**Kick-off: test socket adapter for 144-lead chips**

Repair benches and programming houses need to connect 144-lead quad flat chips to programmers and test rigs without soldering, and then reuse the chip. We will make them a test socket adapter: a socket that closes over one chip, on a breakout board that brings every lead out to its own pin. Plan for 3,000 a year.

**Must fit**
- The chip: JEDEC MS-026 BFB. Body 20 x 20 x 1.4 mm plus up to 0.25 mm of flash a side; 36 leads a side at 0.5 mm pitch, 0.22 mm wide, feet 0.6 mm long, 22 mm across the toes.
- Square 0.64 mm pins on a 2.54 mm grid. They take jumper wires from above and plug into a carrier board below. Customers will lay out carriers to our pattern.
- Four M3 screws, for fixed use.

**Targets**
- No more than 90 x 110 mm, and 35 mm high when shut, pins included.
- One thumb shuts it with at most 25 N; one finger releases it with at most 10 N.
- Once released it opens by itself and leaves a 30 mm square clear, from 1 mm above the chip upwards, for a vacuum pen.
- A careless 50 N push on the shut socket does no harm.
- 0.4 A through any lead.
- 20,000 closings.
- Use from -40 to +105 °C.

**Our side**
We are a maker of small connectors. Our boards have two copper layers, with tracks and gaps of 0.2 mm and rings of 0.15 mm round holes. Our moulders can fill walls 0.2 mm thick only where they stand within 0.8 mm of solid material. Boards are washed after soldering, and the assembler must not be able to fit the socket turned round.

The designer's answer:

Heights count from the top of the board; distances outward count from the middle of the chip.

**1. What one thumb can give 144 leads**

A loose cover pushed straight down shares 25 N among 144 leads: 0.17 N each, with nothing left for latching. A lid hinged 23.5 mm behind the chip's middle and pushed at its front edge, 44 mm from the hinge, gives a lever of 1.87. The limit becomes 47 N, or 0.33 N a lead. So the socket is a clamshell with the latch in front.

I set 0.2 N a lead, 28.8 N in all. Holding the lid down takes 28.8 x 23.5 / 44 = 15.4 N, which leaves some force for the hook. Spring probes of 1 N each would need 77 N at the thumb.

**2. A soft contact inside a 0.5 mm pitch**

The contact is a flat blank, 0.2 mm thick, that bends in its own plane. A straight arm 7.25 mm long and 0.35 mm deep has a rate of 3EI/L³ = 0.74 N/mm, so a height error of 0.2 mm would change the force by 0.15 N. I fold the arm into a hairpin: out to 18.1 mm, round a bow, and back to the tip. That brings the rate to about 0.34 N/mm. At 0.58 mm of deflection the tip gives 0.2 N, and the same error costs 0.07 N.

Beryllium copper carries the current. About 14 mm of 0.35 x 0.2 mm section is 16 mΩ; stainless steel would be nearly ten times that. The finish is gold.

**3. Locate the leads, not the body**

A nest that clears 0.25 mm of flash lets a clean body wander by 0.25 mm or more. Lead and tip part at 0.21 mm, half of 0.22 plus half of 0.2. So the nest is 20.6 mm wide and locates nothing. Four corner guides, 17.8 mm apart, take each row by its end leads. A row is 17.72 mm wide, which leaves 0.04 mm a side.

Between the leads stand ribs about 0.2 mm thick, with ridges 0.25 mm below the free tips. Ridges only 0.05 mm below them would let lead and tip share one slot almost from the first load, but would stand up to 0.94 mm from solid material; the moulders' limit is 0.8 mm. Lead and tip therefore share a slot only after 0.25 mm of bending. At full thickness the ribs reach 0.8 mm from solid material, and the ridges, which taper to 0.06 mm, reach 0.78 mm.

**4. A pad that levels itself**

When the leads first meet the tips, the lid is still 0.58 / 23.5 rad = 1.4° open. A fixed pad would load the rear row first. This one rocks 2° each way on a cross pin, and the nest's guides centre it. Its four blades press the feet from 10.78 mm outward, clear of the legs.

**5. From 0.5 mm pitch to pins**

- **Tails:** three rows, at 12.5, 15 and 17.5 mm. Holes of 0.6 mm with 0.15 mm rings make 0.9 mm pads. In three rows these stand 1.5 mm apart, and the 0.6 mm gap passes one track on each layer. Two rows would leave 0.1 mm.
- **Headers:** single rows of 36 would be 91 mm long, too long for a 90 mm board. Four 2 x 18 headers are 46 mm long and fit a board of 81 x 97 mm. The front header's pins stand 12 mm clear of the latch.
- **Pins:** 17 mm long, with 6.5 mm above the board and 6.4 mm below the strip.

**6. Hold, release and rise**

The hook hangs below its shaft and overlaps the catch by 0.85 mm. Pressing the tab turns the latch 10°, and the hook clears by 0.6 mm. The contacts then lift it by 0.58 x 46.5 / 23.5 = 1.1 mm. That is above the catch's 0.4 mm nose and onto a slope, so it cannot hook again.

A torsion spring round the hinge shaft gives 26 N·mm when shut, against about 4 N·mm of lid weight. Flats on the lid's knuckles stop it at 100°.

The lid's rim stands 0.3 mm above the base when latched. A hard push closes that gap, and the base takes the rest.

**7. Heat between socket and board**

The outermost tails stand 17.5 mm out. An unfilled resin growing 40 ppm/K more than the board would shift them 0.056 mm over 80 K. In a tail 0.3 mm deep with 2.6 mm free, that is 3Eδw/L² = 980 MPa, beyond the 900 MPa yield. The base is therefore PPS-GF40, for which I estimate 0.02 to 0.035 mm by 105 °C, or 350 to 610 MPa. The tails are free in the base over those 2.6 mm. Lid and latch need not follow the board, so they are PEI.

**Making the pieces**

- **Base, lid, pad, latch:** injection moulded, with 1° draft on most deep faces. Side pins form the bores. The base's slots lie along the pull, and its catch is open from below. All four blades of the pad lie in one mould half, so they stay in one plane.
- **Contacts:** 432,000 a year, stamped flat in one die with a changeable punch for the three tail positions.
- **Shafts and pad pin:** 2 mm stainless steel 420, turned.
- **Springs:** coiled from stainless spring steel 301.
- **Board:** FR4, 1.6 mm, drilled, plated and etched.
- **Bought:** headers and four E-rings, DIN 6799 size 1.5.

**Order of assembly**

1. Press the contacts into the base from above, by the shoulder outside the bow. Check tip heights.
2. Put the headers into the board from below and solder them on top.
3. Enter the base's three pegs, which reach 0.9 mm beyond the tails. Solder the tails and wash through the 0.3 mm gap under the base.
4. Put the pad in the lid and press in its pin.
5. Set the lid spring and the upright lid on the base, and push the hinge shaft through.
6. Seat the latch spring, lay the latch on it with the tab tilted down, and push its shaft through.
7. Fit the E-rings and test all 144 paths with a dummy chip.

**Check against the brief**

- Size: met, 81 x 97 x 30.5 mm shut.
- Chip: to be tested. With every tolerance against it, I estimate a lead 0.165 mm off its tip; the narrowest lead, 0.17 mm, parts at 0.185 mm.
- Pins and M3 screws: met, with 3.2 mm screw holes. Each header is on the 2.54 mm grid, but front and rear headers are 83.2 mm apart, not a whole number of steps, so carriers must follow our pattern.
- Closing, 25 N: to be tested. I estimate 19 N at the lid's front edge, but 36 N at its middle, which misses the target. The lid therefore has a thumb rest on each side of the latch, 1 mm proud and at least 38 mm from the hinge, where the same estimate gives at most 19 x 44 / 38 = 22 N. Users must be told to push there.
- Release, 10 N: to be tested. The hook carries about 15 N; at a friction of 0.3 the tab needs about 6 N.
- Opening by itself: to be tested, with 26 N·mm of spring against 4 N·mm of weight.
- Clear 30 mm square: met. The corner guides end 0.35 mm above a resting chip. Higher up, the nearest part is a knuckle 20.5 mm behind the chip's middle; 15 mm is needed.
- 50 N push: to be tested. At the rim stop a contact bends about 0.92 mm and carries 0.31 N: 0.31 x 7.3 / 0.0041 = 550 MPa, perhaps 650 on the inside of the bow.
- 0.4 A: to be tested. The arm makes 2.5 mW; the touching faces are the unknown.
- 20,000 closings: to be tested.
- -40 to +105 °C: to be tested, the tails above all.
- Board limits: the holes leave room for the tracks and rings; the finished routing is to be tested.
- Moulding limit: met by the ribs at full thickness. Their ridges keep within the distance too, at most 0.78 mm from solid material, but are thinner than 0.2 mm; whether the thin crests fill is still to be tested. If they don't, the ridges must be made blunter.
- Socket fitted turned: met. There is no peg at pin 1.
- 3,000 a year: tooling not costed.

Weak spots, the first and third still open:
- A contact whose height is 0.2 mm out presses with only 0.38 x 0.34 = 0.13 N. The 0.4 A test must include such a contact; if it fails, tip heights need a closer limit.
- The blades press only the last 0.22 mm of each foot.
- Slots and guides must hold 0.02 mm. The moulders must confirm this before the tool is cut.
- Worn contacts mean replacing the whole socket.

design.py (build123d, millimetres) builds the pieces and their assembly, and ends with product, the parts list, where each made piece names the folder of its shop programs. Its other words: bodies: what moves as one, the first standing still; joins: how the copies of a body hold; joints: a tree, each at 0 in the pose drawn; after: joints that move first; holds_by: the pair that keeps a setting, or hand, or load; stops: copies that meet at the end of a range; springs: their two ends; order: each copy with the way it comes from, and how far; show: about six seconds of the product at work; comes_out: pulls right out; prop: only held or worked on; yearly: how many are made in a year; spec: the ratings, loads, sizes and flows of such a product; turn: leaves its place by turning.

FILE: design.py
"""Clamshell test socket for 144-lead quad flat packs, on a breakout board."""
from math import asin, atan2, degrees, hypot, radians, tan

from build123d import *


# Board, and 2 x 18 headers on the 2.54 grid with 0.64 square pins
BOARD_W, BOARD_L, BOARD_T, BOARD_CORNER = 81, 97, 1.6, 2.5
MOUNT_D, MOUNT_X, MOUNT_Y = 3.2, 71, 87  # M3 clearance
GRID, COLUMNS, POST, POST_HOLE = 2.54, 18, 0.64, 1.0
HEADER_OUT = (34.3, 41.6, 34.3, 41.6)  # left, front, right, rear
POST_UP = 6.5
POST_L, STRIP_H, STRIP_GRIP = 17, 2.5, 0.02  # under the board
DECK = POST_L - POST_UP  # top of the board; the socket's heights count from it

# Chip: JEDEC MS-026 BFB (LQFP144)
LEADS, PITCH, CHIP, CHIP_T, CHIP_LIFT, SPAN = 36, 0.5, 20, 1.4, 0.1, 22
LEAD_W, LEAD_T, LEAD_FOOT, CHIP_DRAFT = 0.22, 0.15, 0.6, 12
WAIST = CHIP_LIFT + CHIP_T / 2
LEAD_Z = 7.1  # under the feet, latched, with the pins centred in their bores; loaded it lies 0.17 higher

# Contacts of mill-hardened strip, measured outward from the middle of the chip
CONTACT_T, ARM_W, ARM_Z, BOW_H, BOW_R, BOW_OUT = 0.2, 0.35, 5.6, 1.6, 0.75, 18.1  # 0.34 N/mm at the tip
TIP_IN, TIP_OUT, TIP_R, KEEL_Z = 10.45, 11.25, 0.15, 6.3  # the keel keeps the tip in its slot
TIP_Z = LEAD_Z + 0.75  # latched, pivots and mouldings give 0.17; a tip presses with 0.2 N and wipes 0.17 inward, under the blade
ROOT_IN, ROOT_OUT, ROOT_Z, ROOT_H, NECK_W = 11.8, 19.5, 2.6, 1, 0.8  # beyond the bow the root is a shoulder for the press tool
TAIL_ROWS, TAIL_W, TAIL_END, TAIL_POINT, TAIL_HOLE = (12.5, 15, 17.5), 0.3, -2.8, 0.5, 0.6
BARB_OUT, SHANK_W, SHANK_END, BARB_W, BARB_Z, BARB_BACK = 18.9, 0.7, 1.2, 0.92, 1.9, 0.15  # under that shoulder

# Pivots, each (y, z)
SHAFT_D, SEAT_D, BORE_D, KNUCKLE_R, PLAY = 2, 2.05, 2.1, 3, 0.2  # a shaft lies in two seats; what turns on it has bores
HINGE, PAD_PIVOT, LATCH_PIVOT = (23.5, 9.7), (0, 12.6), (-23, 13)
GROOVE_D, GROOVE_W, RING_D, RING_T = 1.5, 0.5, 4, 0.4
SHAFT_END, SHAFT_CHAMFER = 1, 0.2
PAD_PIN_L, MOUTH_D, MOUTH_DEPTH = 42.5, 3.2, 0.8
PAD_PIN_SEAT, KNURL_D, KNURL_L = 2, 2.08, 7  # the h9 pad pin slides in until the crests of its knurl bite

# Base
DRAFT, CORNER_R = 1, 0.4
WIDTH, BASE_FRONT, BASE_REAR, RIM_Z = 43, -23.5, HINGE[0] + KNUCKLE_R, 7.9
LUG_OUT, LUG_R = 20.8, 2.6
STANDOFF, FOOT_D, PEG_D, PEG_HOLE, PEG_L, PEG_LEAD, PEG_GRID = 0.3, 4, 2, 2.2, 3.6, 0.5, 32  # the pegs enter the board before the tails
FLOOR_Z, WELL_W, WELL_OUT = 3.1, 18.5, 19.8
CORE_Z, CORE_OUT, NEST_CORE = 2.8, 18.8, 17
NEST, NEST_OUT, SEAT_Z, NEST_Z = 20.6, 11.5, 7, 9  # clears a body with 0.25 of mould flash a side
ROW_W, ROW_Z, GUIDE_H, GUIDE_SLOPE, INDEX = 17.8, 8.2, 1.8, 25, 0.6  # the guides take each row by its end leads
ROOT_SLOT, SLOT_W, SLOT_DRAFT, COMB_IN, COMB_OUT, COMB_Z = 0.22, 0.25, 0.5, 10.1, 10.9, 5.2  # the pitch needs slots and guides within 0.02
RIB_OUT, EAVES_Z, RIDGE_Z, RIDGE_W, RIDGE_IN, RIDGE_OUT = 10.7, 7.4, 7.6, 0.06, 10.3, 10.6  # the leads sink between ribs, all within 0.8 of solid material
TAIL_SLOT, BARB_SLOT, BARB_FLOOR = (0.8, 0.6), 0.8, 1  # a tail is free to bend from the root down to the board
CATCH_Z, CATCH_DEPTH, CATCH_OUT, CATCH_NOSE, CATCH_SLOPE = 4.8, 1.3, 12.8, 0.4, 30
BASE_HOLLOWS = [  # x from, x to, y from, y to, ceiling; each with its mirror image
    (0, CATCH_OUT, BASE_FRONT - 1, BASE_FRONT + CATCH_DEPTH, CATCH_Z),  # catch step
    (14.4, 19.7, -21.9, -20.3, 6.2),
    (0, 19.7, 21, 24.7, 4.4),
]
OPEN, HEEL_LAND = 100, 1.2  # the lid's knuckles then lie flat on two lands of the base
HEEL_Z = HINGE[1] - KNUCKLE_R * tan(radians((OPEN - DRAFT) / 2))

# Lid
LID_FRONT, LID_REAR, LID_Z, LID_TOP = -20.5, HINGE[0] - KNUCKLE_R - PLAY, 8.2, 19
SLOPE_Y, SLOPE, CROWN_R, EDGE_R = 10, 12, 45, 0.6
KNUCKLE_IN, KNUCKLE_OUT, EAR_OUT = 9.3, 15.2, 18.3
NOTCH_W, PANEL, NOTCH_Z, RAMP_TOP, RAMP_FOOT = 25, 6.2, 12.5, 15.5, -11.5
REST, REST_H = (12.7, 20.5, -19.5, -14.5), 1  # thumb rests beside the latch, at least 38 from the hinge
POCKETS = [  # x from, x to, y from, y to, floor; each with its mirror image
    (14.3, 19.8, -13.2, -2, 10.3),
    (14.3, 19.8, 2, 18.7, 10.3),
    (0, 12.2, PANEL, 11.8, NOTCH_Z),
    (0, 10.6, 14.7, 19, 13.1),
    (10.6, 13.6, 21.5, 25, 12.4),
    (0, 6, -1.5, 1.5, LID_TOP - 0.2),  # label field
    (0, 7, -PANEL - 1.2, -PANEL, LID_Z),  # slots through the ramp
    (9, 12.2, -12, -8.8, LID_Z),
]
CEILING_Z, PAD_ROOM = 11.2, 12.3
COIL_WIRE, COIL_R, COIL_PITCH, COIL_TURNS, LEG_BASE, LEG_LID = 0.7, 1.45, 0.8, 20.5, 3.5, 7  # 26 N mm when shut
COIL_HALF = COIL_PITCH * COIL_TURNS / 2
COIL_PRELOAD = 25  # degrees left in the lid spring when the lid is open
HOLLOWS = [  # as the pockets, but from below and up to a ceiling
    (0, PAD_ROOM, -PAD_ROOM, PAD_ROOM, CEILING_Z),
    (0, PAD_ROOM, -4.4, 4.4, 16.8),
    (3.8, PAD_ROOM, -18.8, -14, CEILING_Z),
    (10.6, 12.8, 14, 19.8, CEILING_Z),
    (14.3, 19.8, -18.4, -14.8, LID_TOP - 0.8),  # under the thumb rests
    (0, 9, 14, LID_REAR + 1, HINGE[1] + COIL_R + COIL_WIRE / 2),
]

# Pressure pad
PAD_OUT, PAD_Z, PAD_TOP, BLADE_L, BLADE_IN = 11.6, 9, 10.8, 17.7, 10.75
PAD_LUG_IN, PAD_LUG_OUT, PAD_LUG_R = 9, 12.1, 2.3
PAD_SLOT = (BORE_D + 2 * PLAY, BORE_D)  # the pad floats on its pin, and the guides that centre the leads centre it too
ROCK = degrees((CEILING_Z - PAD_TOP) / PAD_OUT)

# Latch
LATCH_W, LATCH_FRONT, LATCH_TOP = 24.3, -27.6, 15.8
TAB_END, TAB_Z, TAB_CREASE, TAB_STEP = -13.5, 14.2, -14.7, 0.3
LEG_FRONT, LEG_KNEE, LEG_T, LEG_END = -25.6, 12.2, 1.6, 2.4
DIMPLE_AT, DIMPLE_D, DIMPLE_DEPTH, GATE_D = (6, -22), 3.5, 0.2, 1
HOOK_LAP, HOOK_LAND, HOOK_RAMP, HOOK_GAP = 0.9, 0.3, 35, 5
CHEEK_T, CHEEK_Z = 3, 9.5
SPRING_Y, SPRING_Z, SPRING_D, SPRING_WIRE, SPRING_COILS, SPRING_FREE = -16.5, 9.7, 4, 0.35, 3.5, 6.2
SPIGOT_D, SPIGOT_H = 2.8, 1.2
SPRING_L = TAB_Z - SPRING_Z
TAB_ARM = (TAB_END - LATCH_PIVOT[0], TAB_Z - LATCH_PIVOT[1])
RELEASE = degrees(atan2(TAB_ARM[1], TAB_ARM[0]) + asin((LATCH_PIVOT[1] - NOTCH_Z) / hypot(*TAB_ARM)))

LEAN = tan(radians(DRAFT))
ON_Z = (Align.CENTER, Align.CENTER, Align.MIN)
UNDER_Z = (Align.CENTER, Align.CENTER, Align.MAX)
SIDES = [Rot(0, 0, 180 + 90 * k) for k in range(4)]  # x points outward, y along the rising pin numbers
ALONG = [(i - (LEADS - 1) / 2) * PITCH for i in range(LEADS)]
LEAD_PLACES = [side * Pos(0, u) for side in SIDES for u in ALONG]
TAIL_PLACES = [place * Pos(TAIL_ROWS[n % 3], 0) for n, place in enumerate(LEAD_PLACES)]
PEG_PLACES = [side * Pos(PEG_GRID / 2, -PEG_GRID / 2) for side in SIDES[1:]]  # none at pin 1, so the socket fits one way only
HEADER_PLACES = [side * Pos(out, 0) for side, out in zip(SIDES, HEADER_OUT)]


def pair(x0, x1, y0, y1, radius=CORNER_R):
    """A rectangle and its mirror image across x = 0; they are one if x0 is 0."""
    with BuildSketch(mode=Mode.PRIVATE) as plan:
        with Locations(((x0 + x1) / 2, (y0 + y1) / 2), (-(x0 + x1) / 2, (y0 + y1) / 2)):
            Rectangle(x1 - x0, y1 - y0)
        if radius:
            fillet(plan.vertices(), radius)
    return plan.sketch


def make_board():
    with BuildPart() as board:
        with BuildSketch() as plan:
            Rectangle(BOARD_W, BOARD_L)
            chamfer(plan.vertices(), BOARD_CORNER)
            with GridLocations(MOUNT_X, MOUNT_Y, 2, 2):
                Circle(MOUNT_D / 2, mode=Mode.SUBTRACT)
            with Locations(*PEG_PLACES):
                Circle(PEG_HOLE / 2, mode=Mode.SUBTRACT)
            with Locations(*HEADER_PLACES), GridLocations(GRID, GRID, 2, COLUMNS):
                Circle(POST_HOLE / 2, mode=Mode.SUBTRACT)
            with Locations(*TAIL_PLACES):
                Circle(TAIL_HOLE / 2, mode=Mode.SUBTRACT)
        extrude(amount=BOARD_T)
    return board.part


def flanks(middle, steps):
    """Both sides of a symmetric outline, from steps of width and height: along the left side and back along the right."""
    return [(middle - w / 2, z) for w, z in steps] + [(middle + w / 2, z) for w, z in steps[::-1] if w]


def make_base():
    flare = 2 * tan(radians(SLOT_DRAFT))
    mouth = SLOT_W + flare * (EAVES_Z - COMB_Z)
    with BuildPart() as slot:  # for one contact: the root's groove, the barb's pocket, and the slot that tip and lead share
        for x0, x1, steps in (
                (ROOT_IN - PLAY / 2, ROOT_OUT + PLAY / 2, [(ROOT_SLOT + flare * (FLOOR_Z - ROOT_Z), FLOOR_Z), (ROOT_SLOT, ROOT_Z)]),
                (BARB_OUT - BARB_SLOT / 2, BARB_OUT + BARB_SLOT / 2, [(ROOT_SLOT, ROOT_Z), (ROOT_SLOT, BARB_FLOOR)]),
                (COMB_IN, ROOT_IN, [(mouth, EAVES_Z), (SLOT_W, COMB_Z)])):
            with BuildSketch(Plane.YZ.offset(x0)):
                Polygon(*flanks(0, steps), align=None)
            extrude(amount=x1 - x0)
    with BuildPart() as rail:  # between the chip's body and the pad's blade; the slots part it into ribs with lead-ins
        with BuildSketch(Plane.XZ):
            Polygon((COMB_IN, SEAT_Z), (RIB_OUT, SEAT_Z), (RIDGE_OUT, RIDGE_Z), (RIDGE_IN, RIDGE_Z), align=None)
        extrude(amount=ALONG[-1], both=True)
        with BuildSketch(Plane.YZ):
            with GridLocations(PITCH, 0, LEADS, 1):
                Polygon(*flanks(0, [(PITCH - RIDGE_W, RIDGE_Z), (mouth, EAVES_Z)]), align=None)
        extrude(amount=RIB_OUT, mode=Mode.SUBTRACT)
    with BuildPart() as base:
        rim = Plane.XY.offset(RIM_Z)
        with BuildSketch(rim):
            add(pair(0, WIDTH / 2, BASE_FRONT, BASE_REAR))
        extrude(amount=STANDOFF - RIM_Z, taper=DRAFT)
        # Hinge lugs, the sunk seats on which the open lid stops, and room for the rings
        with BuildSketch(Plane.YZ.offset(KNUCKLE_OUT + PLAY), Plane.YZ.offset(-LUG_OUT)):
            with Locations(HINGE):
                Circle(LUG_R)
                Rectangle(2 * LUG_R, HINGE[1] - RIM_Z, align=(Align.CENTER, Align.MAX))
                Circle(SEAT_D / 2, mode=Mode.SUBTRACT)
        extrude(amount=LUG_OUT - KNUCKLE_OUT - PLAY)
        sunk = HEEL_Z + HEEL_LAND * tan(radians(OPEN - DRAFT - 90))
        with BuildSketch(Plane.YZ.offset(KNUCKLE_IN - PLAY), Plane.YZ.offset(-KNUCKLE_OUT - PLAY)):
            Polygon((LID_REAR - PLAY, RIM_Z), (LID_REAR, sunk), (BASE_REAR - HEEL_LAND, sunk), (BASE_REAR, HEEL_Z), (BASE_REAR, RIM_Z), align=None)
        extrude(amount=KNUCKLE_OUT - KNUCKLE_IN + 2 * PLAY, mode=Mode.SUBTRACT)
        with BuildSketch(rim):
            add(pair(LUG_OUT, WIDTH / 2 + 1, LID_REAR - PLAY, BASE_REAR + 1, 0))
        extrude(amount=HEEL_Z - RIM_Z, taper=DRAFT, mode=Mode.SUBTRACT)
        # The wall slopes back above the catch, so that a released hook slides up and off it
        rise = RIM_Z - CATCH_Z - CATCH_NOSE
        nose = BASE_FRONT + rise * LEAN
        with BuildSketch(Plane.YZ):
            Polygon((BASE_FRONT - 1, RIM_Z), (nose, RIM_Z - rise), (nose + rise * tan(radians(CATCH_SLOPE)), RIM_Z), align=None)
        extrude(amount=CATCH_OUT, both=True, mode=Mode.SUBTRACT)
        # Nest for JEDEC MS-026 BFB: four corner guides funnel the rows of leads, and after them the pad's blades
        guide = NEST_OUT - ROW_W / 2
        with BuildSketch(rim) as guides:
            with GridLocations(ROW_W + guide, ROW_W + guide, 2, 2):
                Rectangle(guide, guide)
            chamfer(guides.vertices().sort_by_distance((-NEST_OUT, NEST_OUT))[0], INDEX)  # marks pin 1
        extrude(amount=GUIDE_H)
        for *size, throat in (NEST, NEST, NEST_Z), (2 * ROOT_IN, ROW_W, ROW_Z), (ROW_W, 2 * ROOT_IN, ROW_Z):
            with Locations((0, 0, SEAT_Z)):
                Box(*size, RIM_Z + GUIDE_H - SEAT_Z, align=ON_Z, mode=Mode.SUBTRACT)
            with BuildSketch(Plane.XY.offset(throat)):
                Rectangle(*size)
            extrude(amount=GUIDE_H, taper=-GUIDE_SLOPE, mode=Mode.SUBTRACT)
        with Locations(*SIDES):
            add(rail.part)
        with Locations(*SIDES), Locations((COMB_OUT, 0, COMB_Z)):
            Box(ROOT_IN - COMB_OUT, 2 * ALONG[-1], SEAT_Z - COMB_Z, align=(Align.MIN, Align.CENTER, Align.MIN), mode=Mode.SUBTRACT)
        # Contact wells and coring
        with BuildSketch(rim):
            with PolarLocations((NEST_OUT + WELL_OUT) / 2, 4):
                Rectangle(WELL_OUT - NEST_OUT, WELL_W)
        extrude(amount=FLOOR_Z - RIM_Z, taper=DRAFT, mode=Mode.SUBTRACT)
        with BuildSketch(rim):
            with GridLocations(NEST_OUT + CORE_OUT, NEST_OUT + CORE_OUT, 2, 2):
                RectangleRounded(CORE_OUT - NEST_OUT, CORE_OUT - NEST_OUT, 2 * CORNER_R)
            RectangleRounded(NEST_CORE, NEST_CORE, 2 * CORNER_R)
        extrude(amount=CORE_Z - RIM_Z, taper=DRAFT, mode=Mode.SUBTRACT)
        for *plan, ceiling in BASE_HOLLOWS:
            with BuildSketch(Plane.XY.offset(STANDOFF)):
                add(pair(*plan))
            extrude(amount=ceiling - STANDOFF, taper=DRAFT, mode=Mode.SUBTRACT)
        # Feet that leave a gap for washing, and locating pegs
        with GridLocations(PEG_GRID, PEG_GRID, 2, 2):
            Cylinder(FOOT_D / 2, STANDOFF, align=ON_Z)
        with Locations(*PEG_PLACES):
            Cylinder(PEG_D / 2, PEG_L, align=UNDER_Z)
        chamfer(base.edges().group_by(Axis.Z)[0], PEG_LEAD)
        with Locations(*LEAD_PLACES):
            add(slot.part, mode=Mode.SUBTRACT)
        with Locations(*TAIL_PLACES):
            Box(*TAIL_SLOT, ROOT_Z, align=ON_Z, mode=Mode.SUBTRACT)
    return base.part


def contact_edges(row):
    """Underside, back and front of the unloaded contact with its tail in row 0, 1 or 2: outward, up and radius of each corner."""
    half, r = ARM_W / 2, CONTACT_T / 2
    top, root, neck = ARM_Z + BOW_H, ROOT_Z + ROOT_H, ROOT_IN + NECK_W
    tail = flanks(TAIL_ROWS[row], [(TAIL_W, ROOT_Z), (TAIL_W, TAIL_END + TAIL_POINT), (0, TAIL_END)])
    barb = flanks(BARB_OUT, [(SHANK_W, ROOT_Z), (SHANK_W, BARB_Z + BARB_BACK), (BARB_W, BARB_Z), (SHANK_W - PLAY, SHANK_END)])
    underside = [(ROOT_IN, ROOT_Z, r), *[(x, z, r / 2 if z == TAIL_END else r) for x, z in tail + barb], (ROOT_OUT, ROOT_Z, 0)]
    back = [(ROOT_OUT, root, 0), (neck, root, half), (neck, ARM_Z - half, half),
            (BOW_OUT + half, ARM_Z - half, BOW_R + half), (BOW_OUT + half, top + half, BOW_R + half),
            (TIP_OUT, top + half, half), (TIP_OUT, TIP_Z, TIP_R), (TIP_IN, TIP_Z, TIP_R)]
    front = [(TIP_IN, KEEL_Z, TIP_R), (TIP_OUT, KEEL_Z, TIP_R), (TIP_OUT, top - half, half),
             (BOW_OUT - half, top - half, BOW_R - half), (BOW_OUT - half, ARM_Z + half, BOW_R - half), (ROOT_IN, ARM_Z + half, ARM_W)]
    return underside, back, front


def make_contact(row):
    with BuildPart() as contact:
        with BuildSketch(Plane.XZ):
            with BuildLine():
                corners = sum(contact_edges(row), [])
                FilletPolyline([c[:2] for c in corners], radius=[c[2] for c in corners], close=True)
            make_face()
        extrude(amount=CONTACT_T / 2, both=True)
    return contact.part


def make_inner_contact():
    return make_contact(0)


def make_middle_contact():
    return make_contact(1)


def make_outer_contact():
    return make_contact(2)


def make_lid():
    rear_top = LID_TOP - (BASE_REAR - SLOPE_Y) * tan(radians(SLOPE))
    with BuildPart() as notch:  # room for the latch, ending in a ramp for the finger
        with BuildSketch(Plane.XY.offset(LID_TOP)):
            add(pair(0, NOTCH_W / 2, LATCH_FRONT, -PANEL))
        extrude(amount=NOTCH_Z - LID_TOP, taper=DRAFT)
        with BuildSketch(Plane.YZ):
            Polygon((RAMP_FOOT, NOTCH_Z), (-PANEL, NOTCH_Z), (-PANEL, RAMP_TOP), align=None)
        extrude(amount=WIDTH / 2, both=True, mode=Mode.SUBTRACT)
    with BuildPart() as lid:
        with BuildSketch(Plane.XY.offset(LID_Z)):
            add(pair(0, WIDTH / 2, LID_FRONT, LID_REAR, 0))
        extrude(amount=LID_TOP - LID_Z, taper=DRAFT)
        with BuildSketch(Plane.YZ) as slope:
            Polygon((SLOPE_Y, LID_TOP), (BASE_REAR, rear_top), (BASE_REAR, LID_TOP), align=None)
        extrude(amount=WIDTH / 2, both=True, mode=Mode.SUBTRACT)
        fillet(lid.edges().sort_by_distance((0, SLOPE_Y, LID_TOP))[0], CROWN_R)
        fillet([e for e in lid.edges() if e.center().Z > LID_Z + 1 and (abs(e.center().X) > 1 or e.center().Y < 0)], EDGE_R)
        # Hinge knuckles; their flat backs stop the open lid
        with BuildSketch(Plane.XY.offset(HINGE[1])):
            add(pair(KNUCKLE_IN, KNUCKLE_OUT, LID_REAR - 1, BASE_REAR, 0))
        extrude(amount=LID_TOP - HINGE[1], taper=DRAFT)
        extrude(slope.sketch, amount=WIDTH / 2, both=True, mode=Mode.SUBTRACT)
        fillet([e for e in lid.edges().filter_by(Axis.X) if e.center().Y > HINGE[0] and e.center().Z > NOTCH_Z], EDGE_R)
        with BuildSketch(Plane.YZ.offset(KNUCKLE_IN), Plane.YZ.offset(-KNUCKLE_OUT)):
            with Locations(HINGE):
                Circle(KNUCKLE_R)
                Rectangle(KNUCKLE_R + 1, HINGE[1] - LID_Z, align=Align.MAX)
                Rectangle(2 * KNUCKLE_R, KNUCKLE_R, align=(Align.CENTER, Align.MIN), mode=Mode.SUBTRACT)
        extrude(amount=KNUCKLE_OUT - KNUCKLE_IN)
        add(notch.part, mode=Mode.SUBTRACT)
        with BuildSketch(Plane.XY.offset(LID_TOP)):  # thumb rests
            add(pair(*REST))
        extrude(amount=REST_H, taper=DRAFT)
        # Ears for the latch shaft
        with BuildSketch(Plane.YZ.offset(NOTCH_W / 2), Plane.YZ.offset(-EAR_OUT)):
            with Locations(LATCH_PIVOT):
                Circle(LATCH_TOP - LATCH_PIVOT[1])
                Rectangle(KNUCKLE_R, 2 * (LATCH_TOP - LATCH_PIVOT[1]), align=(Align.MIN, Align.CENTER))
        extrude(amount=EAR_OUT - NOTCH_W / 2)
        for mouth, rooms in (LID_TOP, POCKETS), (LID_Z, HOLLOWS):
            for *plan, end in rooms:
                with BuildSketch(Plane.XY.offset(mouth)):
                    add(pair(*plan))
                extrude(amount=end - mouth, taper=DRAFT, mode=Mode.SUBTRACT)
        with Locations((0, SPRING_Y, SPRING_Z)):
            Cylinder(SPRING_D / 2 + PLAY, NOTCH_Z - SPRING_Z, align=ON_Z, mode=Mode.SUBTRACT)
        # Bores
        with BuildSketch(Plane.YZ):
            for pivot, diameter in (HINGE, BORE_D), (LATCH_PIVOT, SEAT_D), (PAD_PIVOT, PAD_PIN_SEAT):
                with Locations(pivot):
                    Circle(diameter / 2)
        extrude(amount=WIDTH / 2, both=True, mode=Mode.SUBTRACT)
        with BuildSketch(Plane.YZ.offset(WIDTH / 2), Plane.YZ.offset(-WIDTH / 2)):
            with Locations(PAD_PIVOT):
                Circle(MOUTH_D / 2)
        extrude(amount=MOUTH_DEPTH, both=True, mode=Mode.SUBTRACT)
    return lid.part


def make_pressure_pad():
    with BuildPart() as pad:
        with BuildSketch(Plane.XY.offset(PAD_Z)):
            Rectangle(2 * PAD_OUT, BLADE_L)
            Rectangle(BLADE_L, 2 * PAD_OUT)
            Rectangle(2 * PAD_LUG_OUT, 2 * PAD_LUG_R)
        extrude(amount=PAD_TOP - PAD_Z)
        # Four blades press the lead feet of JEDEC MS-026 BFB and clear its body
        with BuildSketch(Plane.XY.offset(PAD_Z)):
            with PolarLocations((BLADE_IN + PAD_OUT) / 2, 4):
                Rectangle(PAD_OUT - BLADE_IN, BLADE_L)
        extrude(amount=LEAD_Z + LEAD_T - PAD_Z, taper=DRAFT)
        with BuildSketch(Plane.XY.offset(PAD_TOP)):
            add(pair(PAD_LUG_IN, PAD_LUG_OUT, -PAD_LUG_R, PAD_LUG_R, 0))
        extrude(amount=PAD_PIVOT[1] + PAD_LUG_R - PAD_TOP, taper=DRAFT)
        fillet(pad.edges().filter_by(Axis.X).group_by(Axis.Z)[-1], PAD_LUG_R - CORNER_R)
        with BuildSketch(Plane.YZ):
            with Locations(PAD_PIVOT):
                SlotOverall(*PAD_SLOT)
        extrude(amount=PAD_LUG_OUT, both=True, mode=Mode.SUBTRACT)
    return pad.part


def make_latch():
    back, tip = BASE_FRONT - PLAY, BASE_FRONT + HOOK_LAP
    crook = (back + (TAB_Z - CATCH_Z) * LEAN, TAB_Z - (TAB_END - back) * LEAN)
    ramp_end = tip - (CATCH_Z - HOOK_LAND - LEG_END) * tan(radians(HOOK_RAMP))
    with BuildPart() as latch:
        with BuildSketch(Plane.YZ) as side:
            Polygon((LATCH_FRONT, LATCH_TOP), (LATCH_FRONT, TAB_Z), (LEG_FRONT, LEG_KNEE), (back - LEG_T, LEG_END),
                    (ramp_end, LEG_END), (tip, CATCH_Z - HOOK_LAND), (tip, CATCH_Z), (back, CATCH_Z), crook,
                    (TAB_END, TAB_Z), (TAB_END, LATCH_TOP - TAB_STEP), (TAB_CREASE, LATCH_TOP - TAB_STEP), (TAB_CREASE, LATCH_TOP), align=None)
            fillet([v for v in side.vertices() if v.X < back - 1 and abs(v.Y - TAB_Z) > 1], CORNER_R)
        extrude(amount=LATCH_W / 2, both=True)
        with Locations((0, back, LEG_END)):  # parts the hook in two
            Box(HOOK_GAP, CATCH_DEPTH, CATCH_Z - LEG_END, align=(Align.CENTER, Align.MIN, Align.MIN), mode=Mode.SUBTRACT)
        # Cheeks carry the shaft; their heels stop the latch on the lid's front
        with BuildSketch(Plane.XY.offset(CHEEK_Z)):
            add(pair(LATCH_W / 2 - CHEEK_T, LATCH_W / 2, back, LID_FRONT, 0))
        extrude(amount=TAB_Z - CHEEK_Z)
        with BuildSketch(Plane.XY.offset(TAB_Z)):  # draft on the sides
            add(pair(0, LATCH_W / 2, LATCH_FRONT - 1, TAB_END + 1, 0))
        extrude(amount=TAB_Z, both=True, taper=DRAFT, mode=Mode.INTERSECT)
        with BuildSketch(Plane.YZ):
            with Locations(LATCH_PIVOT):
                Circle(BORE_D / 2)
        extrude(amount=LATCH_W / 2, both=True, mode=Mode.SUBTRACT)
        with Locations((0, SPRING_Y, TAB_Z - SPIGOT_H)):  # seat and spigot for the spring
            Cylinder(SPRING_D / 2 + PLAY, SPIGOT_H, align=ON_Z, mode=Mode.SUBTRACT)
            Cylinder(SPIGOT_D / 2, SPIGOT_H, align=ON_Z)
        with Locations((*DIMPLE_AT, LATCH_TOP)):  # the gate's pip in its dimple
            Cylinder(DIMPLE_D / 2, 2 * DIMPLE_DEPTH, mode=Mode.SUBTRACT)
            Cylinder(GATE_D / 2, DIMPLE_DEPTH, align=UNDER_Z)
    return latch.part


def make_shaft(faces):
    """A shaft with two ring grooves, just clear of the faces at +-faces."""
    between = faces + PLAY / 2
    with BuildPart() as shaft:
        Cylinder(SHAFT_D / 2, 2 * (between + GROOVE_W + SHAFT_END))
        chamfer(shaft.edges().filter_by(GeomType.CIRCLE), SHAFT_CHAMFER)
        with BuildSketch(Plane.XY.offset(between), Plane.XY.offset(-between - GROOVE_W)):
            Circle(SHAFT_D)
            Circle(GROOVE_D / 2, mode=Mode.SUBTRACT)
        extrude(amount=GROOVE_W, mode=Mode.SUBTRACT)
    return shaft.part


def make_hinge_shaft():
    return make_shaft(LUG_OUT)


def make_latch_shaft():
    return make_shaft(EAR_OUT)


def make_pad_pin():
    with BuildPart() as pin:
        Cylinder(SHAFT_D / 2, PAD_PIN_L)
        chamfer(pin.edges().filter_by(GeomType.CIRCLE), SHAFT_CHAMFER)
        with Locations((0, 0, PAD_PIN_L / 2 - KNURL_L)):  # the knurl as a plain band
            Cylinder(KNURL_D / 2, KNURL_L - SHAFT_CHAMFER, align=ON_Z)
    return pin.part


def make_lid_spring():
    with BuildPart() as spring:
        with BuildLine() as path:
            coil = Helix(COIL_PITCH, COIL_PITCH * COIL_TURNS, COIL_R)
            leg = Line(coil @ 0 - (0, LEG_BASE), coil @ 0)
            Line(coil @ 1, coil @ 1 - (0, LEG_LID))
        with BuildSketch(Plane(leg @ 0, z_dir=leg % 0)):
            Circle(COIL_WIRE / 2)
        sweep(path=path.wire())
    return spring.part


def make_latch_spring():
    with BuildPart() as spring:
        with BuildSketch():
            Circle(SPRING_D / 2)
            Circle(SPRING_D / 2 - SPRING_WIRE, mode=Mode.SUBTRACT)
        extrude(amount=SPRING_L)
    return spring.part


def make_e_ring():
    with BuildPart() as ring:
        with BuildSketch():
            Circle(RING_D / 2)
            Circle(GROOVE_D / 2, mode=Mode.SUBTRACT)
            Rectangle(RING_D, 0.85 * GROOVE_D, align=(Align.MIN, Align.CENTER), mode=Mode.SUBTRACT)
        extrude(amount=RING_T)
    return ring.part


def make_header_strip():
    with BuildPart() as strip:
        with BuildSketch():
            Rectangle(2 * GRID, COLUMNS * GRID)
            with GridLocations(GRID, GRID, 2, COLUMNS):
                Rectangle(POST - STRIP_GRIP, POST - STRIP_GRIP, mode=Mode.SUBTRACT)
        extrude(amount=STRIP_H)
    return strip.part


def make_header_pins():
    with BuildPart() as pin:
        Box(POST, POST, POST_L, align=ON_Z)
        chamfer(pin.edges().filter_by(Axis.Z, reverse=True), POST / 4)
    with BuildPart() as pins:
        with GridLocations(GRID, GRID, 2, COLUMNS):
            add(pin.part)
    return pins.part


def make_chip():
    heel = SPAN / 2 - LEAD_FOOT
    with BuildPart() as lead:
        with BuildSketch(Plane.XZ):
            Polygon((heel, 0), (SPAN / 2, 0), (SPAN / 2, LEAD_T), (heel + LEAD_T, LEAD_T), (heel, WAIST + LEAD_T),
                    (CHIP / 2 - LEAD_T, WAIST + LEAD_T), (CHIP / 2 - LEAD_T, WAIST), (heel - LEAD_T, WAIST), align=None)
        extrude(amount=LEAD_W / 2, both=True)
    with BuildPart() as chip:
        with BuildSketch(Plane.XY.offset(WAIST)):
            Rectangle(CHIP, CHIP)
        extrude(amount=CHIP_T / 2, both=True, taper=CHIP_DRAFT)
        with Locations(*LEAD_PLACES):
            add(lead.part)
    return chip.part


def on_axis(pivot, x=0):
    """A point on a pivot's axis, in the product."""
    return [x, pivot[0], DECK + pivot[1]]


if __name__ == "__main__":
    socket, across = Pos(0, 0, DECK), Rot(0, 90, 0)
    inner, middle, outer = make_inner_contact(), make_middle_contact(), make_outer_contact()
    strip, pins, ring = make_header_strip(), make_header_pins(), make_e_ring()
    assembly = Compound(children=[
        Pos(0, 0, DECK - BOARD_T) * make_board(),  # Board-1
        *[place * Pos(0, 0, DECK - BOARD_T - STRIP_H) * strip for place in HEADER_PLACES],  # Header strip
        *[place * pins for place in HEADER_PLACES],  # Header pins
        socket * make_base(),  # Base-1
        *[socket * place * inner for place in LEAD_PLACES[0::3]],  # Inner contact
        *[socket * place * middle for place in LEAD_PLACES[1::3]],  # Middle contact
        *[socket * place * outer for place in LEAD_PLACES[2::3]],  # Outer contact
        socket * make_lid(),  # Lid-1
        socket * make_pressure_pad(),  # Pressure pad-1
        socket * make_latch(),  # Latch-1
        Pos(*on_axis(HINGE)) * across * make_hinge_shaft(),  # Hinge shaft-1
        Pos(*on_axis(LATCH_PIVOT)) * across * make_latch_shaft(),  # Latch shaft-1
        Pos(*on_axis(PAD_PIVOT)) * across * make_pad_pin(),  # Pad pin-1
        *[Pos(*on_axis(pivot, x)) * across * ring for pivot, out in ((HINGE, LUG_OUT), (LATCH_PIVOT, EAR_OUT)) for x in (out + PLAY / 2, -out - PLAY / 2 - RING_T)],  # E-ring
        Pos(*on_axis(HINGE, -COIL_HALF)) * across * make_lid_spring(),  # Lid spring-1
        socket * Pos(0, SPRING_Y, SPRING_Z) * make_latch_spring(),  # Latch spring-1
        socket * Pos(0, 0, LEAD_Z) * make_chip(),  # Chip-1
    ])

CONTACTS = [f"{row} contact-{n + 1}" for n in range(len(LEAD_PLACES) // 3) for row in ("Inner", "Middle", "Outer")]
HEADER = "pin header 2 x 18, pitch 2.54, pins 0.64 square x 17, 3 A"  # sold as one unit, drawn as its strip and its pins
RESIN = {"material": "PEI", "finish": "black plastic"}
FILLED_RESIN = {"material": "PPS-GF40", "finish": "black plastic"}  # stiff, fills the ribs, and grows little more than the board
# The contacts are mill-hardened C17200 (TM06, yield over 900 MPa), named here without its temper
SPRING_STRIP = {"material": "beryllium copper", "finish": "gold", "flexible": True}
STEEL = {"material": "stainless steel 420", "finish": "stainless steel"}

product = {
    "name": "QFP144 test socket adapter",
    "yearly": 3000,
    "pieces": {
        "Board": {"folder": "board", "material": "FR4", "finish": "#14854a plastic"},  # green solder mask
        "Base": {"folder": "base", **FILLED_RESIN},
        "Lid": {"folder": "lid", **RESIN},
        "Pressure pad": {"folder": "pressure_pad", **FILLED_RESIN},
        "Latch": {"folder": "latch", **RESIN},
        "Inner contact": {"folder": "inner_contact", **SPRING_STRIP},
        "Middle contact": {"folder": "middle_contact", **SPRING_STRIP},
        "Outer contact": {"folder": "outer_contact", **SPRING_STRIP},
        "Hinge shaft": {"folder": "hinge_shaft", **STEEL},
        "Latch shaft": {"folder": "latch_shaft", **STEEL},
        "Pad pin": {"folder": "pad_pin", **STEEL},
        "Lid spring": {"folder": "lid_spring", "material": "stainless spring steel 301", "finish": "stainless steel"},
        "Latch spring": {"folder": "latch_spring", "material": "stainless spring steel 301", "finish": "stainless steel"},
        "E-ring": {"bought": "DIN6799 1.5", "finish": "stainless steel"},
        "Header strip": {"bought": HEADER, "material": "PBT-GF30", "finish": "black plastic"},
        "Header pins": {"bought": HEADER, "material": "brass C260", "finish": "tin"},
        "Chip": {"bought": "LQFP144 chip, JEDEC MS-026 BFB", "finish": "dark grey plastic", "grams": 1.3, "prop": True},  # the user's
    },
    "bodies": {  # hinge shaft and latch shaft are free to turn in all their bores
        "frame": ["Board-1", "Base-1"],
        "lid": ["Lid-1", "Pad pin-1", "Latch shaft-1", "E-ring-3", "E-ring-4"],
        "pad": ["Pressure pad-1"],
        "latch": ["Latch-1"],
        "chip": ["Chip-1"],
    },
    "joins": [  # the solder fillets are not drawn
        *[[contact, "Base-1", "press"] for contact in CONTACTS],
        *[[contact, "Board-1", "solder"] for contact in CONTACTS],
        *[[f"Header pins-{n}", "Board-1", "solder"] for n in range(1, 5)],
        *[[f"Header pins-{n}", f"Header strip-{n}", "press"] for n in range(1, 5)],
        ["Pad pin-1", "Lid-1", "press"],
    ],
    "joints": [
        {"name": "lid", "type": "hinge", "on": "frame", "moves": "lid", "at": on_axis(HINGE), "axis": [-1, 0, 0], "range": [0, OPEN],
         "after": {"latch": RELEASE}, "holds_by": ["Latch-1", "Base-1"]},
        {"name": "latch", "type": "hinge", "on": "lid", "moves": "latch", "at": on_axis(LATCH_PIVOT), "axis": [-1, 0, 0], "range": [0, RELEASE]},
        {"name": "pad", "type": "hinge", "on": "lid", "moves": "pad", "at": on_axis(PAD_PIVOT), "axis": [1, 0, 0], "range": [-ROCK, ROCK],
         "after": {"latch": RELEASE, "lid": OPEN}, "holds_by": "load"},  # hangs free, and is levelled by the leads
        {"name": "chip", "type": "slide", "on": "frame", "moves": "chip", "at": [0, 0, DECK + LEAD_Z], "axis": [0, 0, 1], "range": [0, 20],
         "after": {"latch": RELEASE, "lid": OPEN}, "comes_out": True},
    ],
    "stops": [
        {"joint": "lid", "at": OPEN, "between": ["Lid-1", "Base-1"]},
        {"joint": "latch", "at": 0, "between": ["Latch-1", "Lid-1"]},
        {"joint": "latch", "at": RELEASE, "between": ["Latch-1", "Lid-1"]},
        *[{"joint": "pad", "at": at, "between": ["Pressure pad-1", "Lid-1"]} for at in (-ROCK, ROCK)],
    ],
    "springs": [
        {"copy": "Lid spring-1", "from": ["frame", [-COIL_HALF, HINGE[0] - LEG_BASE, DECK + HINGE[1] - COIL_R]],
         "to": ["lid", [COIL_HALF, HINGE[0] - LEG_LID, DECK + HINGE[1] + COIL_R]]},
        {"copy": "Latch spring-1", "from": ["lid", [0, SPRING_Y, DECK + SPRING_Z]], "to": ["latch", [0, SPRING_Y, DECK + TAB_Z]]},
    ],
    "order": [
        {"put": ["Board-1"]},
        *[{"put": [f"Header strip-{n}", f"Header pins-{n}"], "from": [0, 0, -1], "travel": 12} for n in range(1, 5)],
        {"group": "base", "steps": [{"put": ["Base-1"]}, *[{"put": CONTACTS[row::3], "from": [0, 0, 1], "travel": 15} for row in range(3)]]},
        {"put": ["@base"], "from": [0, 0, 1], "travel": 12},
        {"put": ["Chip-1"], "from": [0, 0, 1], "travel": 10},
        {"put": ["Lid spring-1"], "from": [0, 0, 1], "travel": 10},
        {"group": "lid", "steps": [
            {"put": ["Lid-1"]},
            {"put": ["Pressure pad-1"], "from": [0, 0, -1], "travel": 12},
            {"put": ["Pad pin-1"], "from": [1, 0, 0], "travel": 48}]},
        {"put": ["@lid"], "from": [0, 0, 1], "travel": 15},
        {"put": ["Hinge shaft-1"], "from": [1, 0, 0], "travel": 48},
        {"put": ["Latch spring-1"], "from": [0, 0, 1], "travel": 12},
        {"put": ["Latch-1"], "turn": {"at": on_axis(LATCH_PIVOT), "axis": [-1, 0, 0], "angle": RELEASE}, "from": [0, 0, 1], "travel": 20},  # down onto its spring
        {"put": ["Latch shaft-1"], "from": [1, 0, 0], "travel": 48},
        {"put": [f"E-ring-{n}" for n in range(1, 5)], "from": [0, 0, 1], "travel": 10},
    ],
    "show": [
        {"move": {"latch": RELEASE}, "seconds": 0.5},
        {"move": {"lid": OPEN}, "seconds": 1.2},
        {"move": {"latch": 0, "chip": 20}, "seconds": 1.2},
        {"move": {"chip": 0}, "seconds": 1.2},
        {"move": {"lid": 10}, "seconds": 1.2},
        {"move": {"latch": RELEASE}, "seconds": 0.2},
        {"move": {"lid": 0}, "seconds": 0.4},
        {"move": {"latch": 0}, "seconds": 0.3},
    ],
    "spec": {
        "size": [BOARD_W, BOARD_L, DECK + LID_TOP + REST_H], "grams": 73, "volts": 5, "range_c": [-40, 105],
        # The guides stand 17.8 apart for rows 17.67 to 17.77 wide; the blades clear legs up to 21.5 across, on feet that span 22
        "mates": [["Base-1", "JEDEC MS-026 BFB nest"], *[[f"Header pins-{n}", "2.54 header 2 x 18"] for n in range(1, 5)]],
        "loads": [{"on": "Pressure pad-1", "newtons": 50, "way": [0, 0, 1]},  # the contacts give 30 N latched, and 45 N with the lid pressed to the rim
                  {"on": "Lid-1", "newtons": 50, "way": [0, 0, -1]},
                  {"joint": "latch", "newtons": 10}],
    },
}
